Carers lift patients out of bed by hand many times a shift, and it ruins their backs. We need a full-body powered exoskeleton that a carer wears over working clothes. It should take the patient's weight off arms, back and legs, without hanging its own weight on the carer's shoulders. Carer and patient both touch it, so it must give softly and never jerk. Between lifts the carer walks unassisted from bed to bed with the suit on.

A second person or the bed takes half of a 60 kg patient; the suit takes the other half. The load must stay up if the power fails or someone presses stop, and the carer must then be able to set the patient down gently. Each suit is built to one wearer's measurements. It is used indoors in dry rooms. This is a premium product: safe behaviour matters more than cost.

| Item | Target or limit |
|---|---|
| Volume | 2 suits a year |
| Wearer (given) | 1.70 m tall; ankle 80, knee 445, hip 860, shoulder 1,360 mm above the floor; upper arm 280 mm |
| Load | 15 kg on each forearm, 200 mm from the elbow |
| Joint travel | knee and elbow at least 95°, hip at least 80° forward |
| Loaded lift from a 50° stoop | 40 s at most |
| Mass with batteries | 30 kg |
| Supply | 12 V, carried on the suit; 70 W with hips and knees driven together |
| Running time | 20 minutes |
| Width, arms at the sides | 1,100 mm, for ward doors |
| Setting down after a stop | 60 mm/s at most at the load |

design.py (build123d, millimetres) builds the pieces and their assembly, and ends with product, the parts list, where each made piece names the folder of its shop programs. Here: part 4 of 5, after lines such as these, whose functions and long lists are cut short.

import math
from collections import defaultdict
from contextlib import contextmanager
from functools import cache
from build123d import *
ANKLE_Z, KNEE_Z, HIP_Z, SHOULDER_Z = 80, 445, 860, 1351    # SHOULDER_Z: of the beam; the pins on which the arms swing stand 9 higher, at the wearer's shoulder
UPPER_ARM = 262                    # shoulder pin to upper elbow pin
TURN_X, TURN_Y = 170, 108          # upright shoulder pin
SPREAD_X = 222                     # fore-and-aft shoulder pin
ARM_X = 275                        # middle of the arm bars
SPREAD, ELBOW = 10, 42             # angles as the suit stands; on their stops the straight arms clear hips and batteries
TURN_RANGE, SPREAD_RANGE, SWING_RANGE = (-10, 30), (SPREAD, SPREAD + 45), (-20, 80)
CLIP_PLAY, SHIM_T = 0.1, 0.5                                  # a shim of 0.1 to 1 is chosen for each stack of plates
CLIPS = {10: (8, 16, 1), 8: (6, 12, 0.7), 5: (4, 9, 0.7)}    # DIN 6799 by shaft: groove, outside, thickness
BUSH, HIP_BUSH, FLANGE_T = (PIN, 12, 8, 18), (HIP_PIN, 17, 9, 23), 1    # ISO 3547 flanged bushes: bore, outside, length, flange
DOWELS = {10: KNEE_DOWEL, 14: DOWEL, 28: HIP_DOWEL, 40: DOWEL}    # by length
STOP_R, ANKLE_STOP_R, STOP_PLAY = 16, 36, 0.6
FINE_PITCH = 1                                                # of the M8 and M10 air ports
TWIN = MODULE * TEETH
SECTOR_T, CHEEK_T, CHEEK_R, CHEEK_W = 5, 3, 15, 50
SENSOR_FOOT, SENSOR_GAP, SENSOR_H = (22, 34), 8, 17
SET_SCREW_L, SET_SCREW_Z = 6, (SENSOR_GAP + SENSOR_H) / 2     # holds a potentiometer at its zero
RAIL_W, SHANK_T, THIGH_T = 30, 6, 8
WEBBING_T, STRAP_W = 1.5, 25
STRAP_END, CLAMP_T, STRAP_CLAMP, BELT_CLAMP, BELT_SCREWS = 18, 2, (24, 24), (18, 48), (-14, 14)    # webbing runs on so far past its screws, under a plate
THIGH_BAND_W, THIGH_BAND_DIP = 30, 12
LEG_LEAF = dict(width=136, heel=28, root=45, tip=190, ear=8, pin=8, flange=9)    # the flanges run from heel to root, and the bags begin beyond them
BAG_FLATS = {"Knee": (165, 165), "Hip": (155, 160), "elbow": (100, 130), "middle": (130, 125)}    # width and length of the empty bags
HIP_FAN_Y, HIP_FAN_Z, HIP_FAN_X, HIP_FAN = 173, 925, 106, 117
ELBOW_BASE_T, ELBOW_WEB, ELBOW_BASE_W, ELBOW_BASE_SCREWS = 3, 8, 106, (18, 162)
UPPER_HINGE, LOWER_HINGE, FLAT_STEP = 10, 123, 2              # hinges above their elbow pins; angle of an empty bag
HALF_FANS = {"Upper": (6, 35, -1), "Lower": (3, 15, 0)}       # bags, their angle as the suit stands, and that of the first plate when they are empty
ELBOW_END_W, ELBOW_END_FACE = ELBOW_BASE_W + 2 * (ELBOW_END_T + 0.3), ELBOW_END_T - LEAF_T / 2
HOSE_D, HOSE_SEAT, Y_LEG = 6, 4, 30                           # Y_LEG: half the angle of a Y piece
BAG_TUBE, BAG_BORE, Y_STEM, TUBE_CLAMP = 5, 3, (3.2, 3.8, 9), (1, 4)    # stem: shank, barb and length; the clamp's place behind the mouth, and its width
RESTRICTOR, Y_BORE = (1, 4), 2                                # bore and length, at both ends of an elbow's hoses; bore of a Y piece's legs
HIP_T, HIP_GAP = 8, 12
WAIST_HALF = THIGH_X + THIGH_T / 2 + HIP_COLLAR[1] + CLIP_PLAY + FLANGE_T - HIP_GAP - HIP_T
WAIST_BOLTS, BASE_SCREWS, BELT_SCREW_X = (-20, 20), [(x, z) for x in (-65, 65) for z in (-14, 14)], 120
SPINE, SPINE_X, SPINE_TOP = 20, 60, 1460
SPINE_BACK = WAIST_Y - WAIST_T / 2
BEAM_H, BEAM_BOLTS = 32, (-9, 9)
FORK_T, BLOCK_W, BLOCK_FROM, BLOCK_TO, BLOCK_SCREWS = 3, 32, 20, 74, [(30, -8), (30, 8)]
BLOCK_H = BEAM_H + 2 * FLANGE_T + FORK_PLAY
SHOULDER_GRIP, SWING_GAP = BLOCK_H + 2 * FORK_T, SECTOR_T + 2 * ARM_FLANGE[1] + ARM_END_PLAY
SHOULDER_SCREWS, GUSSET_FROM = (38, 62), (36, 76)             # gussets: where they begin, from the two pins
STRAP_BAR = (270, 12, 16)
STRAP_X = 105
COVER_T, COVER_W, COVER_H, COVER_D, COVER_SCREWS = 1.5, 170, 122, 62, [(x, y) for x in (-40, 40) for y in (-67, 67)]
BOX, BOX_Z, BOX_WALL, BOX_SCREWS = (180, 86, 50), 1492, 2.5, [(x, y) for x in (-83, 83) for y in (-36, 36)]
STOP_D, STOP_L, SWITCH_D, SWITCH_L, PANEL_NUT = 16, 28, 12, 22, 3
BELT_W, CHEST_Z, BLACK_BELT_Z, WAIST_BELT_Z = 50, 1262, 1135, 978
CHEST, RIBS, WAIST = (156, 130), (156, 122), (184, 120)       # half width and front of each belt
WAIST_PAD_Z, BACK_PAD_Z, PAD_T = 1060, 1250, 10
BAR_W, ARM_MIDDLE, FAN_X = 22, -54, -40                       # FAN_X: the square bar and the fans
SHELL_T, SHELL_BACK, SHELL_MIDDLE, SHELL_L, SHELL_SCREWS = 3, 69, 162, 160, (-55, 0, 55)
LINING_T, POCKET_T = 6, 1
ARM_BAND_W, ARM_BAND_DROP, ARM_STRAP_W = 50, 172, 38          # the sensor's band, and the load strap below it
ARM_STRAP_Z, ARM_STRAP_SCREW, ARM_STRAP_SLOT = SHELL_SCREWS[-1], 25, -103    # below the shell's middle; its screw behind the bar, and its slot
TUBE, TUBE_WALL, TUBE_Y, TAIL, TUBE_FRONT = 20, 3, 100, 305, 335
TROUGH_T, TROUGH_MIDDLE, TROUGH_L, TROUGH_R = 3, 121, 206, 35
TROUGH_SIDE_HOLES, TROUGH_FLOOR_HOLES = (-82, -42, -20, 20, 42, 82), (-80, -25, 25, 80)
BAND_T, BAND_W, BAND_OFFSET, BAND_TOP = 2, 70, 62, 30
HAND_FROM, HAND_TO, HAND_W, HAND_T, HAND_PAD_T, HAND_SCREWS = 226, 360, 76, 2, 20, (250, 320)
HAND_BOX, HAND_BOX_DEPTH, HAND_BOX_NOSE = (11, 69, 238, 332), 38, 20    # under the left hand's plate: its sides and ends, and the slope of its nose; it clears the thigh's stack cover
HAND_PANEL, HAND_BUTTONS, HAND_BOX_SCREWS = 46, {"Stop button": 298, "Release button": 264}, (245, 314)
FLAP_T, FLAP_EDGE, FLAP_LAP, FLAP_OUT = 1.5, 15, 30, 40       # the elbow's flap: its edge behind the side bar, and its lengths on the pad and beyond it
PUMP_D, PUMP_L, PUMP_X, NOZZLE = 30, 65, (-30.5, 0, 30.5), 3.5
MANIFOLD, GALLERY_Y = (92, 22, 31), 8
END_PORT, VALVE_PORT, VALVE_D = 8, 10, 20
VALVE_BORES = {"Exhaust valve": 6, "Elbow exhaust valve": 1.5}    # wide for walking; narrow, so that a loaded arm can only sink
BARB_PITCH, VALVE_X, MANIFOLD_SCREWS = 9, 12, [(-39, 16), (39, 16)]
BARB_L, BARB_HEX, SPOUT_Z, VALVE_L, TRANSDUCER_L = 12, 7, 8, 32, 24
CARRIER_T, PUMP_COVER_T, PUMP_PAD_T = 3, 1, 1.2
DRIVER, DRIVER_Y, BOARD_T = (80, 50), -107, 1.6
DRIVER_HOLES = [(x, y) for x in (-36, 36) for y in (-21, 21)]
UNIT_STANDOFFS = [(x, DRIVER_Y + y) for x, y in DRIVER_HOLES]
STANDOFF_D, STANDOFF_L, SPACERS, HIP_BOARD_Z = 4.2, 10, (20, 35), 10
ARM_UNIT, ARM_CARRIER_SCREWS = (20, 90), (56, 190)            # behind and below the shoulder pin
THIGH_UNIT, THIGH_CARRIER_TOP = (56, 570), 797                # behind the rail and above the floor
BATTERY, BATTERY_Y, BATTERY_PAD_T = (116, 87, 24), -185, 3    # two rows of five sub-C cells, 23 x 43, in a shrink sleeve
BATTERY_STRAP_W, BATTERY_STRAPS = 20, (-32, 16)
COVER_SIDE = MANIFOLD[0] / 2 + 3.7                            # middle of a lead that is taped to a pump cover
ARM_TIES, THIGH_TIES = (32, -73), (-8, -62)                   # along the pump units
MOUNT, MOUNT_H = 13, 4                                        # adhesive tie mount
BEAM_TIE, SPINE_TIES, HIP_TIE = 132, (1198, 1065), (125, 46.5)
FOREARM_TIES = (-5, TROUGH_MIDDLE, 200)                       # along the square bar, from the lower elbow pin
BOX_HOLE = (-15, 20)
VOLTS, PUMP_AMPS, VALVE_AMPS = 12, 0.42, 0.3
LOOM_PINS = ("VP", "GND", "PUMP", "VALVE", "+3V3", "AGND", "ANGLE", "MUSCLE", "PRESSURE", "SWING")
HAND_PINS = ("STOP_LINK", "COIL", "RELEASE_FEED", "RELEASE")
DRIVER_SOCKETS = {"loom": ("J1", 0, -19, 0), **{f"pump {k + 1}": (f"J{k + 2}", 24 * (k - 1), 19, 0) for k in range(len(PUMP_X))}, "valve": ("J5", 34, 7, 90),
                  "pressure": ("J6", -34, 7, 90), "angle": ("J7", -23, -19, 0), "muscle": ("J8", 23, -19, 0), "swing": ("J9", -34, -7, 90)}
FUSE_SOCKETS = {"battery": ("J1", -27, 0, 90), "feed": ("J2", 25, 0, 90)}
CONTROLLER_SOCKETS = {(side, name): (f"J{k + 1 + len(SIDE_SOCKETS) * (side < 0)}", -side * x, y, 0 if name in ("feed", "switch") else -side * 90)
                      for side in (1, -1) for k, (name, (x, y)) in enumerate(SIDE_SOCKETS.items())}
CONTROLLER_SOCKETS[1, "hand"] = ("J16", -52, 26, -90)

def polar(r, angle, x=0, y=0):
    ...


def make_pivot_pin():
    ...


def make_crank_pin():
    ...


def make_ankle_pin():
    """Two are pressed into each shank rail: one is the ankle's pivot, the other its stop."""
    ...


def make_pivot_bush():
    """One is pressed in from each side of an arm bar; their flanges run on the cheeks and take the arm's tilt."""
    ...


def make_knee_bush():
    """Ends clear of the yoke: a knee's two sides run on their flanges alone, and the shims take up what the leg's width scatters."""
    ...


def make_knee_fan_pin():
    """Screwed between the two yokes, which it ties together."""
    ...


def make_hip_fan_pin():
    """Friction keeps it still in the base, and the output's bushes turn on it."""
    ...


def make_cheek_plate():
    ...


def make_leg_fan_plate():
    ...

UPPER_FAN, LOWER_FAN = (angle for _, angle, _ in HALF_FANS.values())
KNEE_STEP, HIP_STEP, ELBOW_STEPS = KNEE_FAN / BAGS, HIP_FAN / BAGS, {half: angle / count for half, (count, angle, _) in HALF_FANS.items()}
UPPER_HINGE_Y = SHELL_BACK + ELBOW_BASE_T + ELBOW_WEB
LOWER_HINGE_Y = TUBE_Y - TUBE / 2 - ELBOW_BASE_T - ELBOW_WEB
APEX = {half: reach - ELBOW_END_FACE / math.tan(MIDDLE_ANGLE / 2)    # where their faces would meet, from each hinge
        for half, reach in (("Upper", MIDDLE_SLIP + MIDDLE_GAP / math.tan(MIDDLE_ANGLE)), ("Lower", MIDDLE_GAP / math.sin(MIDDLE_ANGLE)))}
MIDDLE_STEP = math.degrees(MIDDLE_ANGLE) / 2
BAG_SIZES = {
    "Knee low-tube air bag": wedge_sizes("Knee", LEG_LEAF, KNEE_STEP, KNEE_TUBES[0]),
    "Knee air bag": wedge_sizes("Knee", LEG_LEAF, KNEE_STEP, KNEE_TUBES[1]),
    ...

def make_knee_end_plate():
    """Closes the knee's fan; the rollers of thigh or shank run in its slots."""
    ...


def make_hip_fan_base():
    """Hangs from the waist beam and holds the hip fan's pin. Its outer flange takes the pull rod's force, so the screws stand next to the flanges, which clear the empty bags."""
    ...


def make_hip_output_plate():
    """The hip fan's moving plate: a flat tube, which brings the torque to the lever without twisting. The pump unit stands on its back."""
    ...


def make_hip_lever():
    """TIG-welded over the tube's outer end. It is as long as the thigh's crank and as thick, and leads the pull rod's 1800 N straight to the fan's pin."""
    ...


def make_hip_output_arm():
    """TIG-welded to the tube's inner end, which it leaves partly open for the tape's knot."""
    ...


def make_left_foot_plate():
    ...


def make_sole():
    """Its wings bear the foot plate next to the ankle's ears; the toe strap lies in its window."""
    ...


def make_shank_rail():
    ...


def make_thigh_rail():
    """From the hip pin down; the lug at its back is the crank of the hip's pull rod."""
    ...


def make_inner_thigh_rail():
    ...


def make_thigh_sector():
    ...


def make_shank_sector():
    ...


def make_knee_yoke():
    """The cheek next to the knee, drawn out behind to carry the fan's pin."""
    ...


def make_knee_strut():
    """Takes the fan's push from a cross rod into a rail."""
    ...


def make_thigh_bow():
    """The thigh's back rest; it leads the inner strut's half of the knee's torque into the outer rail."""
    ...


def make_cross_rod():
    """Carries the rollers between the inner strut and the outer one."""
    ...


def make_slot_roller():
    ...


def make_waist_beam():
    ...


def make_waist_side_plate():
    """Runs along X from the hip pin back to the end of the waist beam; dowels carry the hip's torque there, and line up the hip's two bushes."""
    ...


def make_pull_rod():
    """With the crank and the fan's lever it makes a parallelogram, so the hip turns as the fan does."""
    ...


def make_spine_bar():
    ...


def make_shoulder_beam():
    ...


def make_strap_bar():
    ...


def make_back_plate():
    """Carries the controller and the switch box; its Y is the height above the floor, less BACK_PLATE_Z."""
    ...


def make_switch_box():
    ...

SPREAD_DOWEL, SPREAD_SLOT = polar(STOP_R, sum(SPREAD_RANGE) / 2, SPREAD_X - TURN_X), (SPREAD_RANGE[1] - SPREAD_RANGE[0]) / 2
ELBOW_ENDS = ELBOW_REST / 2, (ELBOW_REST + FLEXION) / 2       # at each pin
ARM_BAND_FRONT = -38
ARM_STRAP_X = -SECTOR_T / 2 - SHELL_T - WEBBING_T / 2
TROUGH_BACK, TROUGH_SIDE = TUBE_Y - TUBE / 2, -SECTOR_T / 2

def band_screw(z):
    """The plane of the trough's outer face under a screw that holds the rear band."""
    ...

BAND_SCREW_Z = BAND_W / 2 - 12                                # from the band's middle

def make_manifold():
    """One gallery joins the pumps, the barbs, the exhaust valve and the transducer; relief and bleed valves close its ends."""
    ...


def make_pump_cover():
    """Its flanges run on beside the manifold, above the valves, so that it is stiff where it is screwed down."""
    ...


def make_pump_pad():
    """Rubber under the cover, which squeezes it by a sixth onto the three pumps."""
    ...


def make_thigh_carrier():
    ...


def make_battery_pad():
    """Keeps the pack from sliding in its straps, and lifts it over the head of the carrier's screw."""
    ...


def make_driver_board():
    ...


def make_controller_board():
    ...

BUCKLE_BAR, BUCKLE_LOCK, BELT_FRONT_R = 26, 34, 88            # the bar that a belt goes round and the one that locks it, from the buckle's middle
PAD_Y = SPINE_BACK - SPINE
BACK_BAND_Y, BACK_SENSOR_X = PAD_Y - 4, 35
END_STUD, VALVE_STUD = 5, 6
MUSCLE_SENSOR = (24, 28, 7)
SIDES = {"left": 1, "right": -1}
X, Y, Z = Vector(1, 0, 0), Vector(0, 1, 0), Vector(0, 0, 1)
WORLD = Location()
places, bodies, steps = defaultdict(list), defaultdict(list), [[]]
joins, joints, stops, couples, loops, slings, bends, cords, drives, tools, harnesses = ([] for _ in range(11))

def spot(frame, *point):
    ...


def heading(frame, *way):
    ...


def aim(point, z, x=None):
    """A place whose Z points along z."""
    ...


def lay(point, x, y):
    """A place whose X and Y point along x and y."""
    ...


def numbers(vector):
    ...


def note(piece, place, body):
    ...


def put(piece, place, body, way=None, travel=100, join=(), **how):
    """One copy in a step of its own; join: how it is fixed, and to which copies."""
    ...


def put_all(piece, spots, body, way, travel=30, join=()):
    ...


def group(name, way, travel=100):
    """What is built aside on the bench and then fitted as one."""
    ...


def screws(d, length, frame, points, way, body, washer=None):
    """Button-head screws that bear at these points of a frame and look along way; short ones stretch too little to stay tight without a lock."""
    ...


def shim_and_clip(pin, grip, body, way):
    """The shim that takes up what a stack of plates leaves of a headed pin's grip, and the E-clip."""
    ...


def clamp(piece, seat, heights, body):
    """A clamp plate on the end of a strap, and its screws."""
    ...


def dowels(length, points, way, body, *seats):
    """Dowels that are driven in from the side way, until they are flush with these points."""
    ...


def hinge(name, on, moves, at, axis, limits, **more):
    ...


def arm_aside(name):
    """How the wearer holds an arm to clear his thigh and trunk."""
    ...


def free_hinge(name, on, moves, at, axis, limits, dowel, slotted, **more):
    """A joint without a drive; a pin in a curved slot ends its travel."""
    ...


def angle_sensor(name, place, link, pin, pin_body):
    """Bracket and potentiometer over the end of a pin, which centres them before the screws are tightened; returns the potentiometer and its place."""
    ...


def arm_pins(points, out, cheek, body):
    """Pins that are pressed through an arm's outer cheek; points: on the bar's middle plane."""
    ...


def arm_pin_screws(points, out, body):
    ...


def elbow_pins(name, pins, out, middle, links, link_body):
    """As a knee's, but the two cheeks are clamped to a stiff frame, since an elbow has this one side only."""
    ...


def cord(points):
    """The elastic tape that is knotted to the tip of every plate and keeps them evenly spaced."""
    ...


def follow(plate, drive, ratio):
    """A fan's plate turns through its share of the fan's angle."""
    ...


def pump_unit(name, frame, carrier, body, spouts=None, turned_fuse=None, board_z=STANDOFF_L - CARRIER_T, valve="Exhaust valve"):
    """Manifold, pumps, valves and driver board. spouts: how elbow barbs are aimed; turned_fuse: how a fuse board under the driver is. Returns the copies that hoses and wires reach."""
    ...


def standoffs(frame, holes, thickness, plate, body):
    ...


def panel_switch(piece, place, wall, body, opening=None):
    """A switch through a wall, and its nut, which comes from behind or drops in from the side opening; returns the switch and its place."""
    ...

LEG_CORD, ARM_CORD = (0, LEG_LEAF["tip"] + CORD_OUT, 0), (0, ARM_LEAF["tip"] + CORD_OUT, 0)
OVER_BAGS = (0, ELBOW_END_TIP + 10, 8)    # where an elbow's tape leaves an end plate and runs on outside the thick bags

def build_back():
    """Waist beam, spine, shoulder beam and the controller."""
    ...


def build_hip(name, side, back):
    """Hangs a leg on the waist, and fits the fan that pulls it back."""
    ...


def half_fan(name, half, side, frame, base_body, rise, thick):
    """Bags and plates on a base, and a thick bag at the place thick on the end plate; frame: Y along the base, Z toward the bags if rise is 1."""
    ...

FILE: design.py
def build_arm(name, side, back):
    block, angle, upper, link, fore = (f"{name} {part}" for part in ("shoulder block", "shoulder angle", "upper arm", "elbow link", "forearm"))
    turn = Vector(side * TURN_X, TURN_Y, SHOULDER_Z)
    spread = Pos(side * SPREAD_X, 0, SHOULDER_Z) * Rot(0, -side * SPREAD, 0)
    arm = spread * Pos(side * (ARM_X - SPREAD_X), 0, 0)
    cheeks = arm * Pos(0, 0, -UPPER_ARM) * Rot(-ELBOW / 2, 0, 0)
    forearm = cheeks * Pos(0, 0, -TWIN) * Rot(-ELBOW / 2, 0, 0)
    out, up = heading(arm, X * side), heading(arm, Z)
    handed = Rot(0, 90 - 90 * side, 0)      # turns a piece that is alike at both ends into the right arm's

    with group(f"{name} shoulder block", X * side):
        body = put("Shoulder block", aim(turn, Z, X * side), block)
        for way in (Y, -Y):
            put("Flanged bush", aim(spot(spread, 0, TURN_Y, 0) + way * (BLOCK_W / 2 + FLANGE_T), -way), block, way, 20, join=("press", body))
        for way in (Z, -Z):
            fork = put("Shoulder fork plate", lay(turn + way * (BLOCK_H + FORK_T) / 2, X * side, Y), block, way, 30)
            screws(6, 14, Pos(turn + way * SHOULDER_GRIP / 2), [(side * x, y, 0) for x, y in BLOCK_SCREWS], way, block)
            if way == Z:
                top = fork
                put("Shoulder bumper", aim(turn + Z * SHOULDER_GRIP / 2, Z, X * side), block, Z, 20, join=("glue", fork))
    seat = aim(turn + Z * SHOULDER_GRIP / 2, -Z)
    put("Shoulder pin", seat, block, Z, 60, join=("press", top))
    shim_and_clip(seat, SHOULDER_GRIP, block, Y)
    dowel, = dowels(40, [turn + Vector(-side * STOP_R, 0, 40 / 2)], Z, "trunk", back["beam"])
    free_hinge(f"{name} shoulder turn", "trunk", block, turn, Z * -side, TURN_RANGE, dowel, top, after=arm_aside(name))

    with group(f"{name} arm", X * side, 200):
        pins = [cheeks.position, forearm.position]
        axles, bars = elbow_pins(f"{name} elbow", pins, out, cheeks * lay((0, 0, -TWIN / 2), Y, Z),
                                 [("Upper arm bar", arm * lay((0, 0, -UPPER_ARM), -Y, Z), upper), ("Forearm side bar", forearm * lay((0, 0, 0), -Y, -Z), fore)], link)
        shell = arm * Pos(0, 0, -SHELL_MIDDLE) * handed
        high = arm * lay((side * FAN_X, UPPER_HINGE_Y, UPPER_HINGE - UPPER_ARM), X, Z)
        low = forearm * lay((side * FAN_X, LOWER_HINGE_Y, LOWER_HINGE), X, Z)
        apex = high * Rot(-UPPER_FAN, 0, 0) * Pos(0, APEX["Upper"], -ELBOW_END_FACE) * Rot(180, 0, 0)
        with group(f"{name} upper arm shell", -out):
            shell_copy = put("Upper arm shell", shell, upper)
            fans = {"Upper": half_fan(name, "Upper", side, high, upper, -1, apex * Rot(MIDDLE_STEP / 2, 0, 0))}
        screws(5, 8, shell, [(-SECTOR_T / 2 - SHELL_T, 0, z) for z in SHELL_SCREWS], -X, upper)
        trough = forearm * Pos(0, 0, -TROUGH_MIDDLE) * handed
        with group(f"{name} forearm", heading(forearm, Y), 150):
            tube = forearm * Pos(side * FAN_X, TUBE_Y, 0)
            tube_copy = put("Forearm bar", tube, fore)
            for z, way in ((TAIL, Z), (-TUBE_FRONT, -Z)):
                put("Tube plug", tube * aim((0, 0, z), way, X), fore, heading(tube, way), 20, join=("press", tube_copy))
            trough_copy = put("Forearm trough", trough, fore, heading(forearm, -Y))
            screws(3, 6, trough, [(FAN_X, TROUGH_BACK - TROUGH_T, z) for z in TROUGH_FLOOR_HOLES], -Y, fore)
            lining = put("Forearm pad", trough, fore, heading(forearm, -Y), join=("glue", trough_copy))
            put("Elbow flap", forearm * Pos(0, 0, (TROUGH_L + FLAP_OUT - FLAP_LAP) / 2 - TROUGH_MIDDLE) * handed, fore, heading(forearm, -Y), join=("glue", lining))
            palm = forearm * aim((side * FAN_X, TROUGH_BACK, 0), -Y, -X)
            hand = put("Button plate" if side > 0 else "Hand plate", palm, fore, heading(palm, Z))
            screws(3, 5, palm, [(0, s, HAND_T) for s in HAND_SCREWS], Z, fore)
            put("Hand pad", palm * Pos(0, 0, HAND_T), fore, heading(palm, Z), join=("glue", hand))
            fans["Lower"] = half_fan(name, "Lower", side, low, fore, 1, apex * Rot(1.5 * MIDDLE_STEP, 0, 0))
        side_holes = lambda x, some: [(side * x, 0, -TROUGH_MIDDLE - s) for s in some]
        screws(4, 8, forearm, side_holes(TROUGH_SIDE - TROUGH_T, TROUGH_SIDE_HOLES[:2]), X * -side, fore)
        rear, wrist = (forearm * Pos(0, 0, z - TROUGH_MIDDLE) * handed for z in (BAND_OFFSET, -BAND_OFFSET))
        put("Forearm band", rear, fore, join=("glue", trough_copy), in_place="wound")
        for edge in (1, -1):
            screws(4, 6, rear * band_screw(edge * BAND_SCREW_Z).location, [(0, 0, BAND_T)], Z, fore)
        put("Wrist band", wrist, fore, join=("glue", trough_copy), in_place="wound")
        screws(4, 14, forearm, side_holes(SECTOR_T / 2, TROUGH_SIDE_HOLES[2:4]), X * side, fore)
        screws(4, 16, forearm, side_holes(SECTOR_T / 2 + BAND_T, TROUGH_SIDE_HOLES[4:]), X * side, fore)
        put_all("Nut M4", [forearm * aim(p, X * -side) for p in side_holes(TROUGH_SIDE - TROUGH_T, TROUGH_SIDE_HOLES[2:])], fore, -out, 20)
        for place in (rear, wrist):
            put("Forearm strap", place, fore, join=("glue", trough_copy), in_place="wound")
        low_wrap = arm * Pos(0, 0, -SHELL_MIDDLE - ARM_STRAP_Z) * handed
        put("Upper arm strap", low_wrap, upper, in_place="threaded")
        clamp("Strap clamp", low_wrap * aim((ARM_STRAP_X - WEBBING_T / 2, ARM_STRAP_SCREW, 0), -X, Y), [0], upper)
        pad = put("Upper arm pad", shell, upper, heading(arm, (-side, -1, 0)), 40, join=("glue", shell_copy))
        wrap = arm * Pos(0, 0, -ARM_BAND_DROP) * handed
        strap = put("Upper arm band", wrap, upper, join=("glue", pad), in_place="wound")
        place = wrap * aim((ARM_MIDDLE + 2 - (SECTOR_T / 2 + SHELL_T + LINING_T + WEBBING_T / 2) / 2, ARM_BAND_FRONT - WEBBING_T / 2 - MUSCLE_SENSOR[2], 0), Y, X)
        muscle = put("Muscle sensor", place, upper, heading(arm, -Y), 20, join=("glue", strap)), place
        put("Sensor pocket", place * Pos(0, 0, MUSCLE_SENSOR[2]) * Rot(180, 0, 0), upper, heading(arm, -Y), 20, join=("sew", strap))

        unit = arm * lay((side * (SECTOR_T / 2 + CARRIER_T), ARM_UNIT[0], -ARM_UNIT[1]), Y * side, Z)
        with group(f"{name} arm carrier", out):
            carrier = put("Arm carrier", arm * lay((side * (SECTOR_T + CARRIER_T) / 2, ARM_UNIT[0], -ARM_UNIT[1]), Y, Z), upper)
            standoffs(unit, UNIT_STANDOFFS, CARRIER_T, carrier, upper)
        screws(5, 8, arm, [(side * (SECTOR_T / 2 + CARRIER_T), 0, -d) for d in ARM_CARRIER_SCREWS], X * side, upper)
        elbow = dict(bags=fans["Upper"]["fed"] + fans["Lower"]["fed"][::-1], fans=fans, arm=arm, muscle=muscle, palm=palm, tube=(tube_copy, tube, fore),
                     unit=pump_unit(f"{name} elbow", unit, carrier, upper, valve="Elbow exhaust valve"))
        elbow["angle"] = angle_sensor(f"{name} elbow", arm * aim((side * SECTOR_T / 2, 0, -UPPER_ARM), X * side, Y * side), upper, axles[0], link)

        with group(f"{name} shoulder angle", up, 60):
            inner = put("Inner shoulder cheek", spread * handed, angle)
            for piece, x in (("Shoulder spacer", -SHIM_T / 2), ("Shoulder shim", (SWING_GAP - SHIM_T) / 2)):
                put(piece, arm * lay((side * x, 0, 0), Y, Z), angle, out, 30)
            outer = put("Outer shoulder cheek", spread * handed, angle, out, 30)
            screws(3, 14, arm, [(side * (SWING_GAP / 2 + CHEEK_T), y, 0) for y in SHOULDER_SCREWS], X * side, angle)
            for way in (up, -up):
                put("Shoulder gusset", Pos(way * (BEAM_H - CHEEK_T) / 2) * spread * handed, angle, way, 20, join=("weld", inner, outer))
        pin, = arm_pins([arm.position], out, outer, angle)
        swing_dowel, = dowels(14, [arm.position - out * 14 / 2 + Y * STOP_R], -out, angle, inner, outer)
        arm_pin_screws([arm.position], out, angle)
        elbow["swing"] = angle_sensor(f"{name} shoulder", arm * aim((side * SECTOR_T / 2, 0, 0), X * side, Y * -side), upper, pin, angle)
    seat = aim(spot(spread, 0, TURN_Y + SHOULDER_GRIP / 2, 0), -Y)
    put("Shoulder pin", seat, angle, Y, 60, join=("press", outer))
    shim_and_clip(seat, SHOULDER_GRIP, angle, -Z)
    dowel, = dowels(40, [turn + Vector(side * SPREAD_DOWEL[0], 40 / 2, SPREAD_DOWEL[1])], Y, block, body)
    free_hinge(f"{name} shoulder spread", block, angle, seat.position, Y * -side, [a - SPREAD for a in SPREAD_RANGE], dowel, outer, after={f"{name} shoulder swing": 25})
    free_hinge(f"{name} shoulder swing", angle, upper, arm.position, heading(arm, -X), SWING_RANGE, swing_dowel, bars[0], after={f"{name} shoulder spread": 9})

    travel = [a - ELBOW / 2 for a in ELBOW_ENDS]
    hinge(f"{name} elbow", upper, link, pins[0], heading(arm, -X), travel)
    hinge(lower_pin := f"{name} elbow lower pin", link, fore, pins[1], heading(arm, -X), travel)
    couples.append({"follows": lower_pin, "drive": f"{name} elbow", "ratio": 1, "between": bars[::-1], "planet": True})
    stops.extend({"joint": f"{name} elbow", "at": end, "between": bars} for end in travel)
    for half, on, frame, way in (("Upper", upper, high, -X), ("Lower", fore, low, X)):
        for k, (plate_body, _, _) in enumerate(fans[half]["leaves"]):
            ratio = ((k + 1) * ELBOW_STEPS[half] - HALF_FANS[half][2] - k * FLAT_STEP) / -travel[0]
            hinge(plate_body, on, plate_body, frame.position, heading(frame, way), [a * ratio for a in travel])
            follow(plate_body, lower_pin, ratio)
    top, bottom = fans.values()
    bends.append([top["bags"][-1][0], bottom["bags"][-1][0]])
    bends.extend([one["bags"][-1][0], copy] for one, other in ((top, bottom), (bottom, top)) for copy in other["end"])
    bends.extend([top["bags"][-1][0], copy] for copy in bottom["hinge"])    # the straight arm presses that bag flat on the lower hinge
    tied = (0, ELBOW_BASE_SCREWS[1], 2 - ELBOW_WEB)
    halves = []
    for fan, on, way in ((top, upper, -1), (bottom, fore, 1)):
        *thin, (last, _, place) = fan["leaves"]
        halves.append([(on, fan["base"], tied, 1), *[(b, at, ARM_CORD, way) for b, _, at in thin], (last, place, ARM_CORD, 1), (last, place, OVER_BAGS, 1)])
    cord([*halves[0], *[(*point, -way) for *point, way in reversed(halves[1])]])
    # At 60 kPa the eleven bags give 60 N m with the forearm level, and 37 fully bent, where the rated load asks 30 and the peak takes 67 kPa.
    # The pumps fill their 2 l at 12 degrees a second, and at 6 under the rated load; the open valve lets that load down at 12.
    # The upper pin turns through half of the elbow's angle, so it sees twice the torque at half the speed.
    drives.append({"joint": f"{name} elbow", "by": [top["bags"][0][0], bottom["bags"][0][0]], "rated": 70, "peak": 82, "speed": 6})
    tools.append({"on": trough_copy, "at": numbers(spot(forearm, side * ARM_MIDDLE, TROUGH_BACK, TWIN / 2 - 200)), "payload_kg": 15})
    return elbow


def dress(back):
    """Pads, belts, shoulder straps and the sash; returns the muscle sensors of the back."""
    put("Waist pad", Pos(0, 0, WAIST_PAD_Z), "trunk", -Y, 40, join=("glue", *back["spine"]))
    put("Back pad", aim((0, PAD_Y, BACK_PAD_Z), -Y, X), "trunk", -Y, 40, join=("glue", *back["spine"]))
    belts = {}
    for piece, z, (_, front), screw, way in (("Waist belt", WAIST_BELT_Z, WAIST, BELT_SCREW_X, -Y), ("Rib belt", BLACK_BELT_Z, RIBS, SPINE_X, Y), ("Chest strap", CHEST_Z, CHEST, SPINE_X, Y)):
        belts[piece] = [put(piece, Pos(0, 0, z) * Rot(0, turn, 0), "trunk", in_place="wound") for turn in (0, 180)]
        for x in (screw, -screw):
            clamp("Belt clamp", aim(Vector(x, SPINE_BACK, z) + way * WEBBING_T, way, X), BELT_SCREWS, "trunk")
        put("Buckle", aim((0, -front, z), -Y, X), "trunk", join=("clamp", *belts[piece]), along=belts[piece][0])
    elastic, sensors = put("Back sensor band", Pos(0, 0, BLACK_BELT_Z), "trunk", join=("sew", *belts["Rib belt"]), in_place="wound"), {}
    for name, side in SIDES.items():
        place = aim((side * BACK_SENSOR_X, BACK_BAND_Y - WEBBING_T / 2, BLACK_BELT_Z), -Y, X)
        sensors[name] = put("Muscle sensor", place, "trunk", -Y, 20, join=("glue", elastic)), place
    radius = BELT_FRONT_R + WEBBING_T / 2
    for (name, side), strap in zip(SIDES.items(), belts["Chest strap"]):
        x, y = polar(radius, -48, CHEST[0] - radius, radius - CHEST[1])
        for point, face in (((side * 54, -CHEST[1]), -Y), ((side * x, y), Vector(polar(1, -90 + side * 42)))):
            put("Belt slider", aim((*point, CHEST_Z), face, Z.cross(face)), "trunk", join=("clamp", strap), along=strap)
    straps, pulls = [], []
    for name, side in SIDES.items():
        hanger = put("Strap hanger", Pos(side * STRAP_X, PAD_Y - STRAP_BAR[1] / 2, SPINE_TOP), "trunk", Z, 20)
        screws(4, 8, WORLD, [(side * STRAP_X, PAD_Y - STRAP_BAR[1] / 2, SPINE_TOP + WEBBING_T)], Z, "trunk", "Webbing washer")
        straps.append(put(f"{name.title()} shoulder strap", WORLD, "trunk", join=("sew", hanger), in_place="wound"))
        steps[-1][-1]["put"].append(note(f"{name.title()} shoulder padding", WORLD, "trunk"))
        foot = aim((side * 89, -122.5, 1303), (side * 0.25, -1, 0), (1, side * 0.25, 0))
        tab = put("Lock tab", foot, "trunk", join=("sew", straps[-1]), in_place="threaded")
        lock = put("Ladder lock", foot, "trunk", join=("sew", tab), along=tab)
        pulls.append(put("Strap loop", foot, "trunk", join=("clamp", lock), in_place="threaded"))
    put("Sash", WORLD, "trunk", join=("sew", *pulls, *belts["Rib belt"]), in_place="tied")    # at the rib belt it slides in two sewn loops
    return sensors


# ================================================================ hoses and wiring
XH_TOP, VH_TOP, SIDE_REACH = 10, 16, 12     # how far a plug stands off its board or its pins
HOSE_SLACK = {"elbow": (20, 0), "hip": (20, 0), "knee": (70, 15)}    # of the first hose, and less for each next one
MOTOR_WIRE, FEED_WIRE = "AWG24", "AWG18"
JOINT_AMPS, POWER_PINS = len(PUMP_X) * PUMP_AMPS, LOOM_PINS[:2]
LOOM_AMPS = {"VP": JOINT_AMPS, "GND": JOINT_AMPS + VALVE_AMPS, "VALVE": VALVE_AMPS}
PACK_AMPS = 3 * LOOM_AMPS["GND"]
LOOM_COLOURS = dict(zip(LOOM_PINS, ("red", "black", "orange", "yellow", "brown", "grey", "white", "green", "blue", "violet")))


def controller_net(name, joint, signal):
    """What the controller calls a line of one joint's loom."""
    return {"GND": "GND", "AGND": "GND", "+3V3": "+3V3"}.get(signal, f"{name[0].upper()}_{joint.upper()}_{signal}")


def end(copy, place, at, out, by="lead", **more):
    """An end on a bought unit, and where it lies."""
    point = spot(place, at)
    return {"on": copy, "by": by, "at": numbers(point), "out": numbers(heading(place, out)), **more}, point


def plug(board, deck, socket, high=XH_TOP, aside=0, **more):
    """An end in a socket of a board; aside: how far along X the plug of a side-entry socket ends."""
    ref, x, y, _ = socket
    return {"board": board, "ref": ref, **more}, spot(deck, x + aside, y, BOARD_T + high)


def hold(place, at, along, **how):
    point = spot(place, at)
    return {**how, "at": numbers(point), "along": numbers(heading(place, along))}, point


def mounted(place, on, body, bundle):
    """Sticks a tie mount on a copy, and ties a bundle of this diameter to it."""
    return hold(place, (0, 0, MOUNT_H + bundle / 2), Y, tie=put("Tie mount", place, body, heading(place, Z), 10, join=("glue", on)))


def harness(name, ends, runs, holds={}, after=None, **content):
    """runs: a station, the points by which the fitter leads the wires, the next station, then slack in mm and a cover if it has them."""
    laid, stations = [], {**ends, **holds}
    for start, points, stop, *more in runs:
        way = [stations[start][1], *points, stations[stop][1]]
        free = 1.05 * sum((b - a).length for a, b in zip(way, way[1:])) + sum(more[:1])
        via = [start, 5 * math.ceil(free / 5), *[[round(v, 1) for v in point] for point in points], stop]
        laid.append({"via": via, "cover": more[1]} if more[1:] else via)
    harnesses.append({"name": name, "after": after or steps[0][-1]["put"][0], "ends": {key: words for key, (words, _) in ends.items()},
                      "holds": {key: words for key, (words, _) in holds.items()}, "runs": laid, **content})


def through(frame, *points):
    return [spot(frame, point) for point in points]


def on_side(side, *points):
    return [Vector(side * x, y, z) for x, y, z in points]


def load_wires(feeding, returning, amps):
    return [[feeding, "board.1", "load.1", f"{MOTOR_WIRE} red", amps], [returning, "board.2", "load.2", f"{MOTOR_WIRE} black", amps]]


def sensor_cable(socket, sensor, signal, ground="AGND"):
    cores = [[net, str(pin), str(pin), colour, 0.01] for pin, (net, colour) in enumerate((("+3V3", "red"), (signal, "white"), (ground, "black")), 1)]
    return {"kind": "black 3x0.08 flexible sensor cable", "d": 2.4, "from": socket, "to": sensor, "cores": cores}


def loom_cable(name, joint, signals, jacket, d):
    """These lines from the controller to a joint's driver board; the two that carry the pumps' current are thicker."""
    cores = []
    for signal in signals:
        net, pin, heavy = controller_net(name, joint, signal), str(LOOM_PINS.index(signal) + 1), signal in POWER_PINS
        cores.append([signal if net == signal else f"{net}>{signal}", pin, pin, LOOM_COLOURS[signal] + " 0.34 mm2" * heavy, LOOM_AMPS.get(signal, 0.03)])
    return {"kind": f"{jacket} {len(cores)}x0.08 flexible robot cable", "d": d, "from": joint, "to": f"{joint}_driver", "cores": cores}


def hose(name, start, points, stop, slack=0):
    """From one barb or tube (copy, place) to another; it leaves both straight."""
    way = [spot(start[1], 0, 0, 30), *points, spot(stop[1], 0, 0, 30)]
    harness(name, {"barb": end(*start, (0, 0, 0), Z, "fitting"), "bag": end(*stop, (0, 0, 0), Z, "fitting")}, [("barb", way, "bag", slack)],
            cables=[{"kind": f"black rubber hose {HOSE_D}x{HOSE_D - 2}", "d": HOSE_D, "from": "barb", "to": "bag"}])


def lay_hoses(name, side, joint, part):
    """Nine hoses from the manifold; the barb that is nearest to the fan serves the nearest bag, and at an elbow two of them serve two bags."""
    bags, (slack, less) = part["bags"] if joint == "elbow" else part["bags"][::-1], HOSE_SLACK[joint]
    for k, (tube, barb) in enumerate(zip(bags, part["unit"]["barbs"][::side if joint == "knee" else -side])):
        start, stop = spot(barb[1], 0, 0, 30), spot(tube[1], 0, 0, 30)
        if joint == "elbow":
            points = [Vector(start.X + side * (14 + 7 * k), (start.Y + stop.Y) / 2, 1235 - 12 * k), stop + X * side * (16 + 7 * k) - Z * 9 * k]
        elif joint == "hip":
            points = [spot(part["fan"], side * (76 + 2 * k), *polar(LEG_LEAF["tip"] + 60 + 2 * k, HIP_FAN - 90 - HIP_STEP * n)) for n in range(-1, k)]
            points += [spot(part["fan"], side * 130, *polar(LEG_LEAF["tip"] + 35, HIP_FAN - 90))] * (k == 0)    # round the lever
        else:
            points = [Vector(side * (245 - 3 * k), *tuple(start * 0.3 + stop * 0.7)[1:])]
        hose(f"{name.title()} {joint} hose {k + 1}", barb, points, tube, max(0, slack - less * k))
    for half, fan in part.get("fans", {}).items():
        (leg, tube), outward = fan["loop"], math.copysign(1, heading(fan["base"], X).X * side)
        hose(f"{name.title()} {half.lower()} elbow loop", leg, through(fan["base"], (outward * 135, 55, -6), (outward * 150, 90, 0), (outward * 120, 112, 12)), tube)


def wire_unit(title, unit):
    """The short leads from a driver board to the pumps, the valve and the transducer beside it."""
    frame, deck, board, level = unit["frame"], unit["deck"], unit["Driver board"], PUMP_D / 2
    for k, (pump, x) in enumerate(zip(unit["pumps"], PUMP_X), 1):
        socket = DRIVER_SOCKETS[f"pump {k}"]
        points = [spot(frame, x, -PUMP_L - 7, level + 5), spot(deck, socket[1], socket[2] + 12, 20), spot(deck, socket[1], socket[2] + 4, 22)]
        harness(f"{title} pump {k}", {"load": end(pump, frame, (x, -PUMP_L, level), -Y), "board": plug(board, deck, socket, keyed="the three pumps are alike")},
                [("load", points, "board")], wires=load_wires("VP", "PUMP_RETURN", PUMP_AMPS))
    coil, tip = MANIFOLD[1] + VALVE_L - 8, MANIFOLD[1] + TRANSDUCER_L
    for what, e, load, points, content in (
            ("valve", 1, end(unit["valve"], frame, (VALVE_X + VALVE_D / 2, coil, level), X), [(42, coil - 2, 22)], {"wires": load_wires("VALVE", "GND", VALVE_AMPS)}),
            ("pressure", -1, end(unit["transducer"], frame, (-VALVE_X, tip, level), Y), [(-20, tip + 9, level + 3), (-43, tip - 4, 25)], {"cables": [sensor_cable("board", "load", "PRESSURE")]})):
        _, x, y, _ = DRIVER_SOCKETS[what]
        harness(f"{title} {what}", {"load": load, "board": plug(board, deck, DRIVER_SOCKETS[what], keyed="by the length of its lead")},
                [("load", through(frame, *points, (e * 53, 18, 26)), "tape"), ("tape", [spot(deck, e * 46, y + 18, 19), spot(deck, x + e * 3, y + 3, 22)], "board")],
                {"tape": hold(frame, (e * COVER_SIDE, -30, 25), Y, by="tape", on=unit["cover"])}, **content)


def pot_end(sensor):
    return end(*sensor, (0, 0, SENSOR_H + 2), Z, "solder")


def wire_arm(name, side, part, back):
    unit, title = part["unit"], f"{name.title()} elbow"
    frame, deck, front = unit["frame"], unit["deck"], -side
    socket = lambda what: plug(unit["Driver board"], deck, DRIVER_SOCKETS[what], keyed="by the length of its lead")
    above = lambda what, x, y, z=23: spot(deck, DRIVER_SOCKETS[what][1] + x, DRIVER_SOCKETS[what][2] + y, z)
    harness(f"{title} angle", {"pot": pot_end(part["angle"]), "board": socket("angle")},
            [("pot", [spot(part["angle"][1], 0, 6, 34), above("angle", 0, -10, 25)], "board")], cables=[sensor_cable("board", "pot", "ANGLE")])
    harness(f"{name.title()} shoulder angle", {"pot": pot_end(part["swing"]), "board": socket("swing")},
            [("pot", [spot(part["swing"][1], 0, 4, 32), *through(frame, (-48, 55, 36), (-56, GALLERY_Y, 31))], "tape"), ("tape", [spot(deck, -50, 12, 12), above("swing", -7, 2)], "board")],
            {"tape": hold(frame, (-COVER_SIDE, -40, 17), Y, by="tape", on=unit["cover"])}, cables=[sensor_cable("board", "pot", "SWING")])
    harness(f"{title} muscle", {"sensor": end(*part["muscle"], (MUSCLE_SENSOR[0] / 2, 0, 3), X), "board": socket("muscle")},
            [("sensor", [*through(frame, (front * 70, -112, -25), (front * 56, -128, 8), (front * 34, -142, 30)), above("muscle", 0, -8, 25)], "board")],
            cables=[sensor_cable("board", "sensor", "MUSCLE")])
    ends = {"elbow": controller_plug(back, side, "elbow"), "elbow_driver": socket("loom")}
    holds = {"beam": hold(WORLD, (side * BEAM_TIE, TURN_Y + SPINE / 2 + 4, SHOULDER_Z + 12), X, tie=back["beam"]),
             **{key: hold(frame, (front * (MANIFOLD[0] / 2 + 4), y, -CARRIER_T / 2), Y, tie=unit["carrier"]) for key, y in zip(("top", "low"), ARM_TIES)}}
    runs = [("elbow", on_side(side, (100, 150, 1396)), "beam", 5, "grey spiral"),
            ("beam", on_side(side, (185, 132, 1400), (245, 80, 1404), (282, 30, 1438), (322, -10, 1414), (313, -26, 1355)), "top", 20, "grey spiral"),
            ("top", [], "low", 0, "grey spiral"),
            ("low", [*through(frame, (front * 54, -105, 4), (front * 46, -140, 24), (front * 16, -146, 44)), above("loom", 0, -4, 34)], "elbow_driver", 0, "grey spiral")]
    cables = [loom_cable(name, "elbow", LOOM_PINS, "white", 5)]
    after = wire_hand(part, back, ends, holds, runs, cables) if side > 0 else None
    harness(f"{name.title()} arm loom", ends, runs, holds, after, cables=cables)


def button_box(palm, body):
    """The left hand's box, which is screwed on once the leads are soldered; returns its two buttons and its last screw."""
    out, seats = heading(palm, -Z), [(HAND_PANEL, y, 0) for y in HAND_BOX_SCREWS]
    with group("button box", out, 50):
        box = put("Button box", palm, body)
        put_all("Insert", [palm * Pos(p) for p in seats], body, -out, join=("press", box))
        buttons = {piece: panel_switch(piece, palm * aim((HAND_PANEL, y, -HAND_BOX_DEPTH / 2), X, Y), BOX_WALL, body, -out) for piece, y in HAND_BUTTONS.items()}
    return buttons, screws(3, 6, palm * Pos(0, 0, HAND_T), seats, Z, body)[-1]


def wire_hand(part, back, ends, holds, runs, cables):
    """Adds the leads of the two buttons to the left arm's loom; they cross the elbow outside its pins and run on under the trough. Returns the copy after which that loom is laid."""
    bar, tube, body = part["tube"]
    ends["hand"] = controller_plug(back, 1, "hand")
    holds["elbow_tie"] = mounted(tube * lay((0, -TUBE / 2, -FOREARM_TIES[0]), -Z, X), bar, body, 4)
    for key, along in zip(("middle_tie", "wrist_tie"), FOREARM_TIES[1:]):
        holds[key] = mounted(tube * lay((-TUBE / 2, 0, -along), -Y, Z), bar, body, 4)
    buttons, holds["wrist_tie"][0]["after"] = button_box(part["palm"], body)
    for key, piece, d, long, pins, amps, (area, outside) in (("stop", "Stop button", STOP_D, STOP_L, (1, 2), 0.1, (0.08, 2.2)),
                                                             ("release", "Release button", SWITCH_D, SWITCH_L, (3, 4), 2 * VALVE_AMPS, (0.14, 2.4))):
        ends[key] = end(*buttons[piece], (-d / 2, 0, 4 - long), -X, "solder", row=numbers(heading(tube, Y)))
        cores = [[HAND_PINS[pin - 1], str(pin), str(k), colour, amps] for k, (pin, colour) in enumerate(zip(pins, ("red", "yellow")), 1)]
        cables.append({"kind": f"black 2x{area} flexible sensor cable", "d": outside, "from": "hand", "to": key, "cores": cores})
    runs += [("hand", on_side(1, (64, 174, 1400), (100, 160, 1398), (112, 134, 1380)), "beam", 5),
             ("low", [*through(part["arm"], (8, -42, -200), (30, -40, -250), (38, 0, -290)), *through(tube, (62, -45, 5), (28, -20, 5))], "elbow_tie", 10, "sleeve"),
             ("elbow_tie", through(tube, (-20, -12, 3), (-20, 0, -20)), "middle_tie"), ("middle_tie", [], "wrist_tie"),
             ("wrist_tie", through(part["palm"], (22, 239, -13)), "release", 15), ("wrist_tie", through(part["palm"], (19, 239, -11), (18.5, 264, -16)), "stop", 10)]
    return holds["wrist_tie"][0]["tie"]


def controller_plug(back, side, what, **more):
    socket = CONTROLLER_SOCKETS[side, what]
    where = {"high": 3, "aside": -side * SIDE_REACH} if what in ("elbow", "hip", "knee") else {"high": VH_TOP if what == "feed" else XH_TOP}
    return plug(back["board"], back["deck"], socket, keyed="by the length of its branch", **where, **more)


def wire_leg(name, side, hip, knee, back):
    """The leads on the thigh, and the branched loom that runs from the controller down the spine to hip and thigh."""
    unit, title = knee["unit"], f"{name.title()} knee"
    frame, deck, front = unit["frame"], unit["deck"], side
    socket = lambda what: plug(unit["Driver board"], deck, DRIVER_SOCKETS[what], keyed="by the length of its lead")
    above = lambda what, y=-8, z=23: spot(deck, DRIVER_SOCKETS[what][1], DRIVER_SOCKETS[what][2] + y, z)
    fuse = lambda what, e: plug(unit["Fuse board"], unit["fuse deck"], FUSE_SOCKETS[what], 4, e * (SIDE_REACH + 8), keyed="by the length of its lead")
    on_thigh = lambda k, bundle: mounted(frame * Pos(front * (THIGH_UNIT[0] + (RAIL_W - MOUNT) / 2), THIGH_TIES[k]), unit["carrier"], unit["body"], bundle)
    harness(f"{title} sensors", {"pot": pot_end(knee["angle"]), "sensor": end(*knee["muscle"], (0, MUSCLE_SENSOR[1] / 2, 3), Y), "angle": socket("angle"), "muscle": socket("muscle")},
            [("pot", on_side(side, (240, -4, 472), (228, -8, 515)), "tie"), ("sensor", on_side(side, (140, -80, 718), (195, -62, 720), (236, -20, 716)), "fork"),
             ("tie", through(frame, (front * 58, -50, 20), (front * 54, -85, 24), (front * 52, -128, 36)), "fork"), ("fork", [above("muscle" if side > 0 else "angle")], "muscle" if side > 0 else "angle", 10),
             ("fork", [spot(deck, 0, -33, 26), above("angle" if side > 0 else "muscle")], "angle" if side > 0 else "muscle")],
            {"tie": on_thigh(0, 2.4), "fork": hold(deck, (front * 40, -34, 18), X)},
            cables=[sensor_cable("angle", "pot", "ANGLE"), sensor_cable("muscle", "sensor", "MUSCLE")])
    harness(f"{name.title()} battery", {"pack": end(knee["battery"], frame, (-front * BATTERY[0] / 2, BATTERY_Y + 22, BATTERY_PAD_T + BATTERY[2] / 2), X * -front), "board": fuse("battery", -1)},
            [("pack", through(frame, (-front * 78, BATTERY_Y + 32, 14), (-front * 78, DRIVER_Y - 12, 13)), "board", 0, "twisted")],
            wires=[["PACK", "pack.1", "board.2", f"{FEED_WIRE} red", PACK_AMPS], ["GND", "pack.2", "board.1", f"{FEED_WIRE} black", PACK_AMPS]])

    ends = {**{what: controller_plug(back, side, what) for what in ("hip", "knee", "feed", "angle", "muscle")}, "knee_driver": socket("loom"), "fuse": fuse("feed", 1),
            "hip_driver": plug(hip["unit"]["Driver board"], hip["unit"]["deck"], DRIVER_SOCKETS["loom"]), "pot": pot_end(hip["angle"]),
            "sensor": end(*hip["muscle"], (0, MUSCLE_SENSOR[1] / 2, 3), Y)}
    spine, web = back["spine"][side < 0], polar(*HIP_TIE, 0, HIP_Z)
    holds = {"top": hold(WORLD, (side * 104, 160, 1296), Z), **{key: mounted(lay((side * SPINE_X, SPINE_BACK, z), -X, Z), spine, "trunk", 9) for key, z in zip(("ribs", "waist"), SPINE_TIES)},
             "side": hold(WORLD, (side * (WAIST_HALF + HIP_T + 4.5), *web), (0, *polar(1, HIP_TIE[1])), tie=hip["plate"]),
             "thigh": on_thigh(1, 8)}
    runs = [("hip", on_side(side, (104, 153, 1358)), "top", 5), ("knee", on_side(side, (98, 153, 1332)), "top", 5), ("feed", on_side(side, (54, 184, 1324), (95, 178, 1324)), "top"),
            ("angle", on_side(side, (62, 174, 1376), (104, 168, 1360)), "top"), ("muscle", on_side(side, (62, 172, 1360), (100, 166, 1345)), "top"),
            ("top", on_side(side, (80, 152, 1245)), "ribs", 0, "spiral"), ("ribs", on_side(side, (SPINE_X, 151, 1135)), "waist", -5, "spiral"),
            ("ribs", on_side(side, (75, 175, 1150), (HIP_FAN_X - 7, 229, 1125), (HIP_FAN_X + 3, 219, 1075), (HIP_FAN_X, 192, 1030)), "hip_driver", 110, "spiral"),
            ("ribs", on_side(side, (50, 148, 1176), (38, 136, 1178), (BACK_SENSOR_X, 116, 1166)), "sensor"),
            ("waist", on_side(side, (85, 146, 1026), (170, 146, 1026), (208, 140, 1026), (218, 118, 994)), "side", 0, "spiral"),
            ("side", on_side(side, (226, 56, 916), (256, 16, 876)), "pot"),
            ("side", on_side(side, (250, 62, 890), (312, 50, 805), (340, 30, 720), (322, 0, 625), (280, -20, 578), (236, -14, 590)), "thigh", 0, "grey spiral"),
            ("thigh", through(frame, (front * 72, -92, 8)), "fuse", 10),
            ("thigh", [*through(frame, (front * 74, -120, 14), (front * 56, -156, 36), (front * 18, -164, 57)), above("loom", -10, 28)], "knee_driver", 0, "grey spiral")]
    pack = f"BAT_{name[0].upper()}>BAT"
    harness(f"{name.title()} leg loom", ends, runs, holds,
            cables=[loom_cable(name, "knee", LOOM_PINS[:-1], "black", 4.8), loom_cable(name, "hip", [*LOOM_PINS[:6], "PRESSURE"], "black", 4.4),
                    *[sensor_cable(what, sensor, controller_net(name, "hip", what.upper()), "GND") for what, sensor in (("angle", "pot"), ("muscle", "sensor"))]],
            wires=[[pack, "feed.1", "fuse.1", f"{FEED_WIRE} red", PACK_AMPS], ["GND", "feed.2", "fuse.2", f"{FEED_WIRE} black", PACK_AMPS]])


def wire_switches(back):
    """The leads are soldered on before the box is screwed down, and plugged in with the looms."""
    for side, piece, long, nets in ((1, "Main switch", SWITCH_L, ("+12V_FUSED", "+12V")), (-1, "Stop button", STOP_L, ("+12V", "STOP_LINK"))):
        copy, place = back["switches"][piece]
        points = [spot(place, -side * 8, -3, -long - 10), *through(back["box"], *[(-side * x, *BOX_HOLE) for x in (72, 98)]),
                  *through(back["deck"], (-side * 104, 75, 18), (-side * 88, 48, 22), (-side * 57, 46, 24))]
        harness(piece, {"switch": end(copy, place, (0, 0, -long), -Z, "solder"), "board": controller_plug(back, side, "switch", after="Sash-1")}, [("switch", points, "board", 0, "sleeve")],
                after="Main switch nut-1", wires=[[net, f"board.{pin}", f"switch.{pin}", f"{MOTOR_WIRE} {colour}", 0.3] for pin, (net, colour) in enumerate(zip(nets, ("red", "yellow")), 1)])


def build_suit():
    back = build_back()
    parts = {}
    for name, side in SIDES.items():
        parts[name, "hip"], parts[name, "knee"] = build_hip(name, side, back)
    for name, side in SIDES.items():
        parts[name, "elbow"] = build_arm(name, side, back)
    for name, sensor in dress(back).items():
        parts[name, "hip"]["muscle"] = sensor
    for (name, joint), part in parts.items():
        wire_unit(f"{name.title()} {joint}", part["unit"])
        lay_hoses(name, SIDES[name], joint, part)
    wire_switches(back)
    for name, side in SIDES.items():
        wire_arm(name, side, parts[name, "elbow"], back)
        wire_leg(name, side, parts[name, "hip"], parts[name, "knee"], back)
    for name, side in SIDES.items():
        lid, thigh = parts[name, "knee"]["unit"]["lid"], f"{name} thigh"
        put("Stack cover", lid, thigh, X * side, 40)
        screws(3, 6, lid, [(*p, COVER_T) for p in DRIVER_HOLES], Z, thigh)
    put("Controller cover", back["cover"], "trunk", Y)
    screws(3, 5, back["cover"], [(*p, COVER_T) for p in COVER_SCREWS], Z, "trunk")

def both(**angles):
    """The same move of the left and the right joints."""
    return {f"{name} {joint.replace('_', ' ')}": angle for name in SIDES for joint, angle in angles.items()}


# ================================================================ what each piece is
def made(material, finish, *names):
    return {name: {"folder": name.lower().replace(" ", "_"), "material": material, "finish": finish} for name in names}


def bought(name, finish, material, grams, **more):
    return {"bought": name, "finish": finish, "material": material, "grams": grams, **more}


def thread(male, d, pitch, start, end):
    return {"male": male, "d": d, "pitch": pitch, "from": [0, 0, start], "to": [0, 0, end]}


M5_STUD, END_THREAD = [thread(True, 5, 0.8, 0, -4.5)], [thread(True, END_PORT, FINE_PITCH, 0, -END_STUD)]
BAG = "pneumatic air bag actuator, fabric-reinforced bladder of a tourniquet cuff in a cotton sleeve, 100 kPa, "
CANVAS, WHITE, BLACK = "#d9d3c1 fabric", "#f1efe8 fabric", "#17181a fabric"
PIECES = {
    **made("aluminium 7075-T6", "aluminium", "Shank rail", "Thigh rail", "Inner thigh rail", "Knee strut", "Waist side plate", "Hip cheek", "Hip spacer", "Pull rod"),
    **made("aluminium 7075-T6", "black anodised aluminium", "Shoulder fork plate"),
    **made("aluminium 6061-T6", "aluminium", "Waist beam", "Spine bar", "Shoulder beam", "Shoulder block", "Forearm bar", "Manifold", "Thigh bow", "Upper arm shell", "Forearm trough",
           "Hip output plate", "Hip lever", "Hip output arm"),
    **made("aluminium 6061-T6", "black anodised aluminium", "Strap bar", "Back plate"),
    **made("aluminium 5052-H32", "aluminium", "Left foot plate", "Right foot plate", "Leg fan plate", "Elbow fan plate", "Knee end plate", "Hip fan base", "Elbow end plate",
           "Elbow fan base", "Arm carrier", "Thigh carrier", "Stack cover"),
    **made("aluminium 5052-H32", "white paint", "Controller cover"),
    **made("alloy steel 42CrMo4", "nickel", "Thigh sector", "Shank sector", "Knee yoke", "Cheek plate", "Upper arm bar", "Forearm side bar", "Outer elbow cheek", "Hip fan pin"),
    **made("stainless steel 304", "stainless steel", "Outer shoulder cheek", "Inner shoulder cheek", "Shoulder spacer", "Shoulder shim", "Shoulder gusset", "Hand plate", "Button plate",
           "Pump cover", "Strap clamp", "Belt clamp"),
    **made("stainless steel 303", "stainless steel", "Pivot pin", "Ankle pin", "Crank pin", "Hip pin", "Shoulder pin", "Knee fan pin", "Arm pin", "Elbow fan pin", "Cross rod"),
    **made("phosphor bronze", "bronze", "Slot roller", "Pivot bush", "Knee bush"),
    **made("acetal (POM)", "#e4dfc8 plastic", "Sensor bracket"),
    **made("PA12", "black plastic", "Switch box", "Button box"),
    **made("rubber", "black rubber", "Sole", "Pump pad", "Battery pad"),
    **made("foam", "black foam", "Upper arm pad", "Forearm pad", "Hand pad", "Shoulder bumper", "Back pad", "Bow pad"),
    **made("rubber", "#434b59 rubber", "Elbow flap"),
    **made("foam", "#1b2338 foam", "Waist pad"),
    **made("fabric", WHITE, "Ankle strap", "Ankle buckle strap", "Toe strap", "Thigh band", "Thigh buckle strap", "Forearm band", "Wrist band", "Forearm strap", "Strap hanger", "Strap loop",
           "Upper arm strap", "Bag tab"),
    **made("fabric", CANVAS, "Shin cuff", "Shin cuff tab", "Cuff binding", "Chest strap"),
    **made("fabric", "#c9bb9f fabric", "Waist belt"),
    **made("fabric", "#cfd2d0 fabric", "Upper arm band", "Sensor pocket"),
    **made("fabric", BLACK, "Rib belt", "Thigh sensor band", "Back sensor band", "Lock tab"),
    **made("FR4", "green", "Driver board", "Fuse board", "Controller board"),
    **{name: bought(BAG + f"{width} x {length} flat", CANVAS, "rubber", grams) for name in BAG_SIZES
       for (word, (width, length)), grams in zip(BAG_FLATS.items(), (55, 55, 30, 36)) if word in name},
    "Air pump": bought("rolling diaphragm air pump with check valves, 12 V 5 W brushed motor with suppression capacitor, 30 x 65, 6 l/min, 90 kPa", "steel", "steel", 85),
    **{name: bought(f"solenoid valve 2/2 for 1 bar, normally closed, {bore} mm bore, 12 V 3.6 W, M10x1", "zinc steel", "steel", 55, threads=[thread(True, VALVE_PORT, FINE_PITCH, 0, -VALVE_STUD)])
       for name, bore in VALVE_BORES.items()},
    "Pressure transducer": bought("pressure transducer 0-100 kPa, 3.3 V, M5", "black plastic", "PBT-GF30", 7, threads=M5_STUD),
    "Relief valve": bought("relief valve 75 kPa, M8x1", "brass", "brass", 8, threads=END_THREAD),
    "Bleed valve": bought("hand bleed valve, M8x1", "brass", "brass", 9, threads=END_THREAD),
    "Y piece": bought("reducing Y hose connector, barbed for 4, 4 and 3 mm bore", "white plastic", "acetal (POM)", 0.6),
    "Tube clamp": bought("one-ear hose clamp clip, 4.8 to 5.8 mm", "stainless steel", "stainless steel 304", 0.4),
    "Y leg restrictor": bought(f"brass tube {Y_BORE} x {RESTRICTOR[0]}, cut {RESTRICTOR[1]} long", "brass", "brass", 0.1),
    "Bag tube restrictor": bought(f"brass tube {BAG_BORE} x {RESTRICTOR[0]}, cut {RESTRICTOR[1]} long", "brass", "brass", 0.2),
    "Elbow barb": bought("banjo elbow hose barb M5 for 4 mm bore", "brass", "brass", 4, threads=M5_STUD),
    "Hose barb": bought("hose barb M5 for 4 mm bore, with 1 mm orifice", "brass", "brass", 2, threads=M5_STUD),
    **{name: bought("potentiometer 10k, 13 mm, 3 mm shaft", finish, material, grams) for name, finish, material, grams in
       (("Potentiometer", "black plastic", "PBT-GF30", 4), ("Potentiometer shaft", "steel", "steel", 0.6))},
    "Potentiometer coupling": bought("silicone tube 5 x 3, cut 5 long", "white rubber", "silicone", 0.1),
    "Muscle sensor": bought("amplified button load cell 15 N, 3.3 V", "#c4c7c6 plastic", "ABS", 9),
    "Battery pack": bought("NiCd battery pack 12 V 2.4 Ah, ten sub-C cells, XT30 lead", "#3b3f45 plastic", "steel", 580),
    "Battery strap": bought(f"hook-and-loop cinch strap {BATTERY_STRAP_W} x 300", BLACK, "fabric", 5),
    "Stop button": bought("emergency stop button 16 mm, latching, normally closed, 24 V 3 A", "red plastic", "PC", 22, threads=[thread(True, STOP_D, 1, 0, -10)]),
    "Main switch": bought("toggle switch 12 mm, 30 V 3 A", "chrome", "steel", 12, threads=[thread(True, SWITCH_D, 1, 0, -10)]),
    "Release button": bought("guarded push button 12 mm, momentary, normally open, 30 V 1 A", "blue plastic", "PC", 8, threads=[thread(True, SWITCH_D, 1, 0, -10)]),
    **{f"{name} nut": bought(f"panel nut M{d}x1", "nickel", "brass", 2, threads=[thread(False, d, 1, 0, PANEL_NUT)])
       for name, d in (("Stop button", STOP_D), ("Main switch", SWITCH_D), ("Release button", SWITCH_D))},
    "Tube plug": bought(f"ribbed plug for square tube {TUBE} x {TUBE_WALL}", "#b9bcbf plastic", "HDPE", 2),
    "Tie mount": bought(f"adhesive cable tie mount {MOUNT} x {MOUNT}", "white plastic", "PA6", 0.4),
    "Fan washer": {"bought": "ISO7089 M8"},
    "Fan spacer": bought("nylon spacer washer 5.3 x 10 x 2", "white plastic", "PA6", 0.1),
    "Washer M5": {"bought": "ISO7089 M5"},
    "Washer M6": {"bought": "ISO7089 M6"},
    "Webbing washer": bought("large washer ISO 7093 M4, 4.3 x 12 x 1", "stainless steel", "stainless steel 304", 0.8),
    "Arm pin washer": bought("large washer ISO 7093 M6, 6.4 x 18 x 1.6", "stainless steel", "stainless steel 304", 2.8),
    "Set screw": {"bought": f"ISO4026 M3x{SET_SCREW_L}"},
    **{f"{name.title()} shoulder {part}": bought(f"padded backpack shoulder strap, {name}", BLACK, material, grams) for name in SIDES
       for part, material, grams in (("strap", "fabric", 55), ("padding", "foam", 20))},
    "Sash": bought("cotton sash 50 x 2400", "#e2dccb fabric", "fabric", 90),
    "Sandal": bought("sports sandal with toe cap, size 27", "#2b2d2e rubber", "rubber", 330),
    "Buckle": bought("side-release buckle clip for 50 mm webbing, adjustable at both ends", "black plastic", "acetal (POM)", 25),
    "Belt slider": bought("tri-glide clip for 50 mm webbing", "black plastic", "acetal (POM)", 5),
    "Ladder lock": bought("ladder lock clip for 38 mm webbing", "black plastic", "acetal (POM)", 3),
    **{f"Cam buckle {w}": bought(f"cam buckle clip for {w} mm webbing", "white plastic", "acetal (POM)", 9) for w in (STRAP_W, THIGH_BAND_W)},
    "Flanged bush": bought("flanged plain bearing bush 10 x 12 x 8, PTFE-lined bronze", "bronze", "phosphor bronze", 3),
    "Hip bush": bought("flanged plain bearing bush 15 x 17 x 9, PTFE-lined bronze", "bronze", "phosphor bronze", 5),
    "Fan bush": bought("flanged plain bearing bush 8 x 10 x 5.5, PTFE-lined bronze", "bronze", "phosphor bronze", 2),
    "Hip fan spacer": bought("nylon spacer washer 8.4 x 12 x 5", "white plastic", "PA6", 0.3),
    "Shim": bought("shim washer DIN 988 10 x 16 x 0.5, or as chosen from 0.1 to 1", "steel", "steel", 0.5),
    "Arm pin shim": bought("shim washer DIN 988 14 x 20 x 0.5, or as chosen from 0.1 to 1", "steel", "steel", 0.6),
    **{f"Board spacer {n}": bought(f"hexagon spacer M3 x {n}, male-female", "nickel", "brass", n / 5, threads=[thread(True, 3, 0.5, 0, -6), thread(False, 3, 0.5, n, n - 7)]) for n in (*SPACERS, HIP_BOARD_Z)},
    **{f"E-clip {groove}": {"bought": f"DIN6799 {groove}"} for groove, _, _ in CLIPS.values()},
    **{f"Dowel {n}": {"bought": f"ISO2338 {d}x{n}"} for n, d in DOWELS.items()},
    "Standoff": {"bought": f"STANDOFF M3x{STANDOFF_L}"},
    "Insert": {"bought": "INSERT M3x5"},
    "Nut M4": {"bought": "ISO10511 M4"},
}

if __name__ == "__main__":
    build_suit()
    assembly = Compound(children=[
        *[at * make_waist_beam() for at in places["Waist beam"]],  # Waist beam
        *[at * make_spine_bar() for at in places["Spine bar"]],  # Spine bar
        *[at * make_shoulder_beam() for at in places["Shoulder beam"]],  # Shoulder beam
        *[at * make_back_plate() for at in places["Back plate"]],  # Back plate
        *[at * make_switch_box() for at in places["Switch box"]],  # Switch box
        *[at * make_strap_bar() for at in places["Strap bar"]],  # Strap bar
        *[at * make_controller_board() for at in places["Controller board"]],  # Controller board
        *[at * make_waist_side_plate() for at in places["Waist side plate"]],  # Waist side plate
        *[at * make_hip_fan_base() for at in places["Hip fan base"]],  # Hip fan base
        *[at * make_leg_fan_plate() for at in places["Leg fan plate"]],  # Leg fan plate
        *[at * make_hip_output_plate() for at in places["Hip output plate"]],  # Hip output plate
        *[at * make_hip_lever() for at in places["Hip lever"]],  # Hip lever
        *[at * make_hip_output_arm() for at in places["Hip output arm"]],  # Hip output arm
        *[at * make_crank_pin() for at in places["Crank pin"]],  # Crank pin
        *[at * make_hip_fan_pin() for at in places["Hip fan pin"]],  # Hip fan pin
        *[at * make_manifold() for at in places["Manifold"]],  # Manifold
        *[at * make_pump_cover() for at in places["Pump cover"]],  # Pump cover
        *[at * make_pump_pad() for at in places["Pump pad"]],  # Pump pad
        *[at * make_driver_board() for at in places["Driver board"]],  # Driver board
        *[at * make_pull_rod() for at in places["Pull rod"]],  # Pull rod
        *[at * make_left_foot_plate() for at in places["Left foot plate"]],  # Left foot plate
        *[at * make_sole() for at in places["Sole"]],  # Sole
        *[at * make_ankle_pin() for at in places["Ankle pin"]],  # Ankle pin
        *[at * make_pivot_pin() for at in places["Pivot pin"]],  # Pivot pin
        *[at * make_pivot_bush() for at in places["Pivot bush"]],  # Pivot bush
        *[at * make_knee_bush() for at in places["Knee bush"]],  # Knee bush
        *[at * make_shank_rail() for at in places["Shank rail"]],  # Shank rail
        *[at * make_knee_yoke() for at in places["Knee yoke"]],  # Knee yoke
        *[at * make_thigh_sector() for at in places["Thigh sector"]],  # Thigh sector
        *[at * make_shank_sector() for at in places["Shank sector"]],  # Shank sector
        *[at * make_cheek_plate() for at in places["Cheek plate"]],  # Cheek plate
        *[at * make_knee_strut() for at in places["Knee strut"]],  # Knee strut
        *[at * make_thigh_rail() for at in places["Thigh rail"]],  # Thigh rail
        *[at * make_thigh_bow() for at in places["Thigh bow"]],  # Thigh bow
        *[at * make_thigh_carrier() for at in places["Thigh carrier"]],  # Thigh carrier
        *[at * make_inner_thigh_rail() for at in places["Inner thigh rail"]],  # Inner thigh rail
        *[at * make_knee_end_plate() for at in places["Knee end plate"]],  # Knee end plate
        *[at * make_cross_rod() for at in places["Cross rod"]],  # Cross rod
        *[at * make_slot_roller() for at in places["Slot roller"]],  # Slot roller
        *[at * make_knee_fan_pin() for at in places["Knee fan pin"]],  # Knee fan pin
        *[at * make_battery_pad() for at in places["Battery pad"]],  # Battery pad
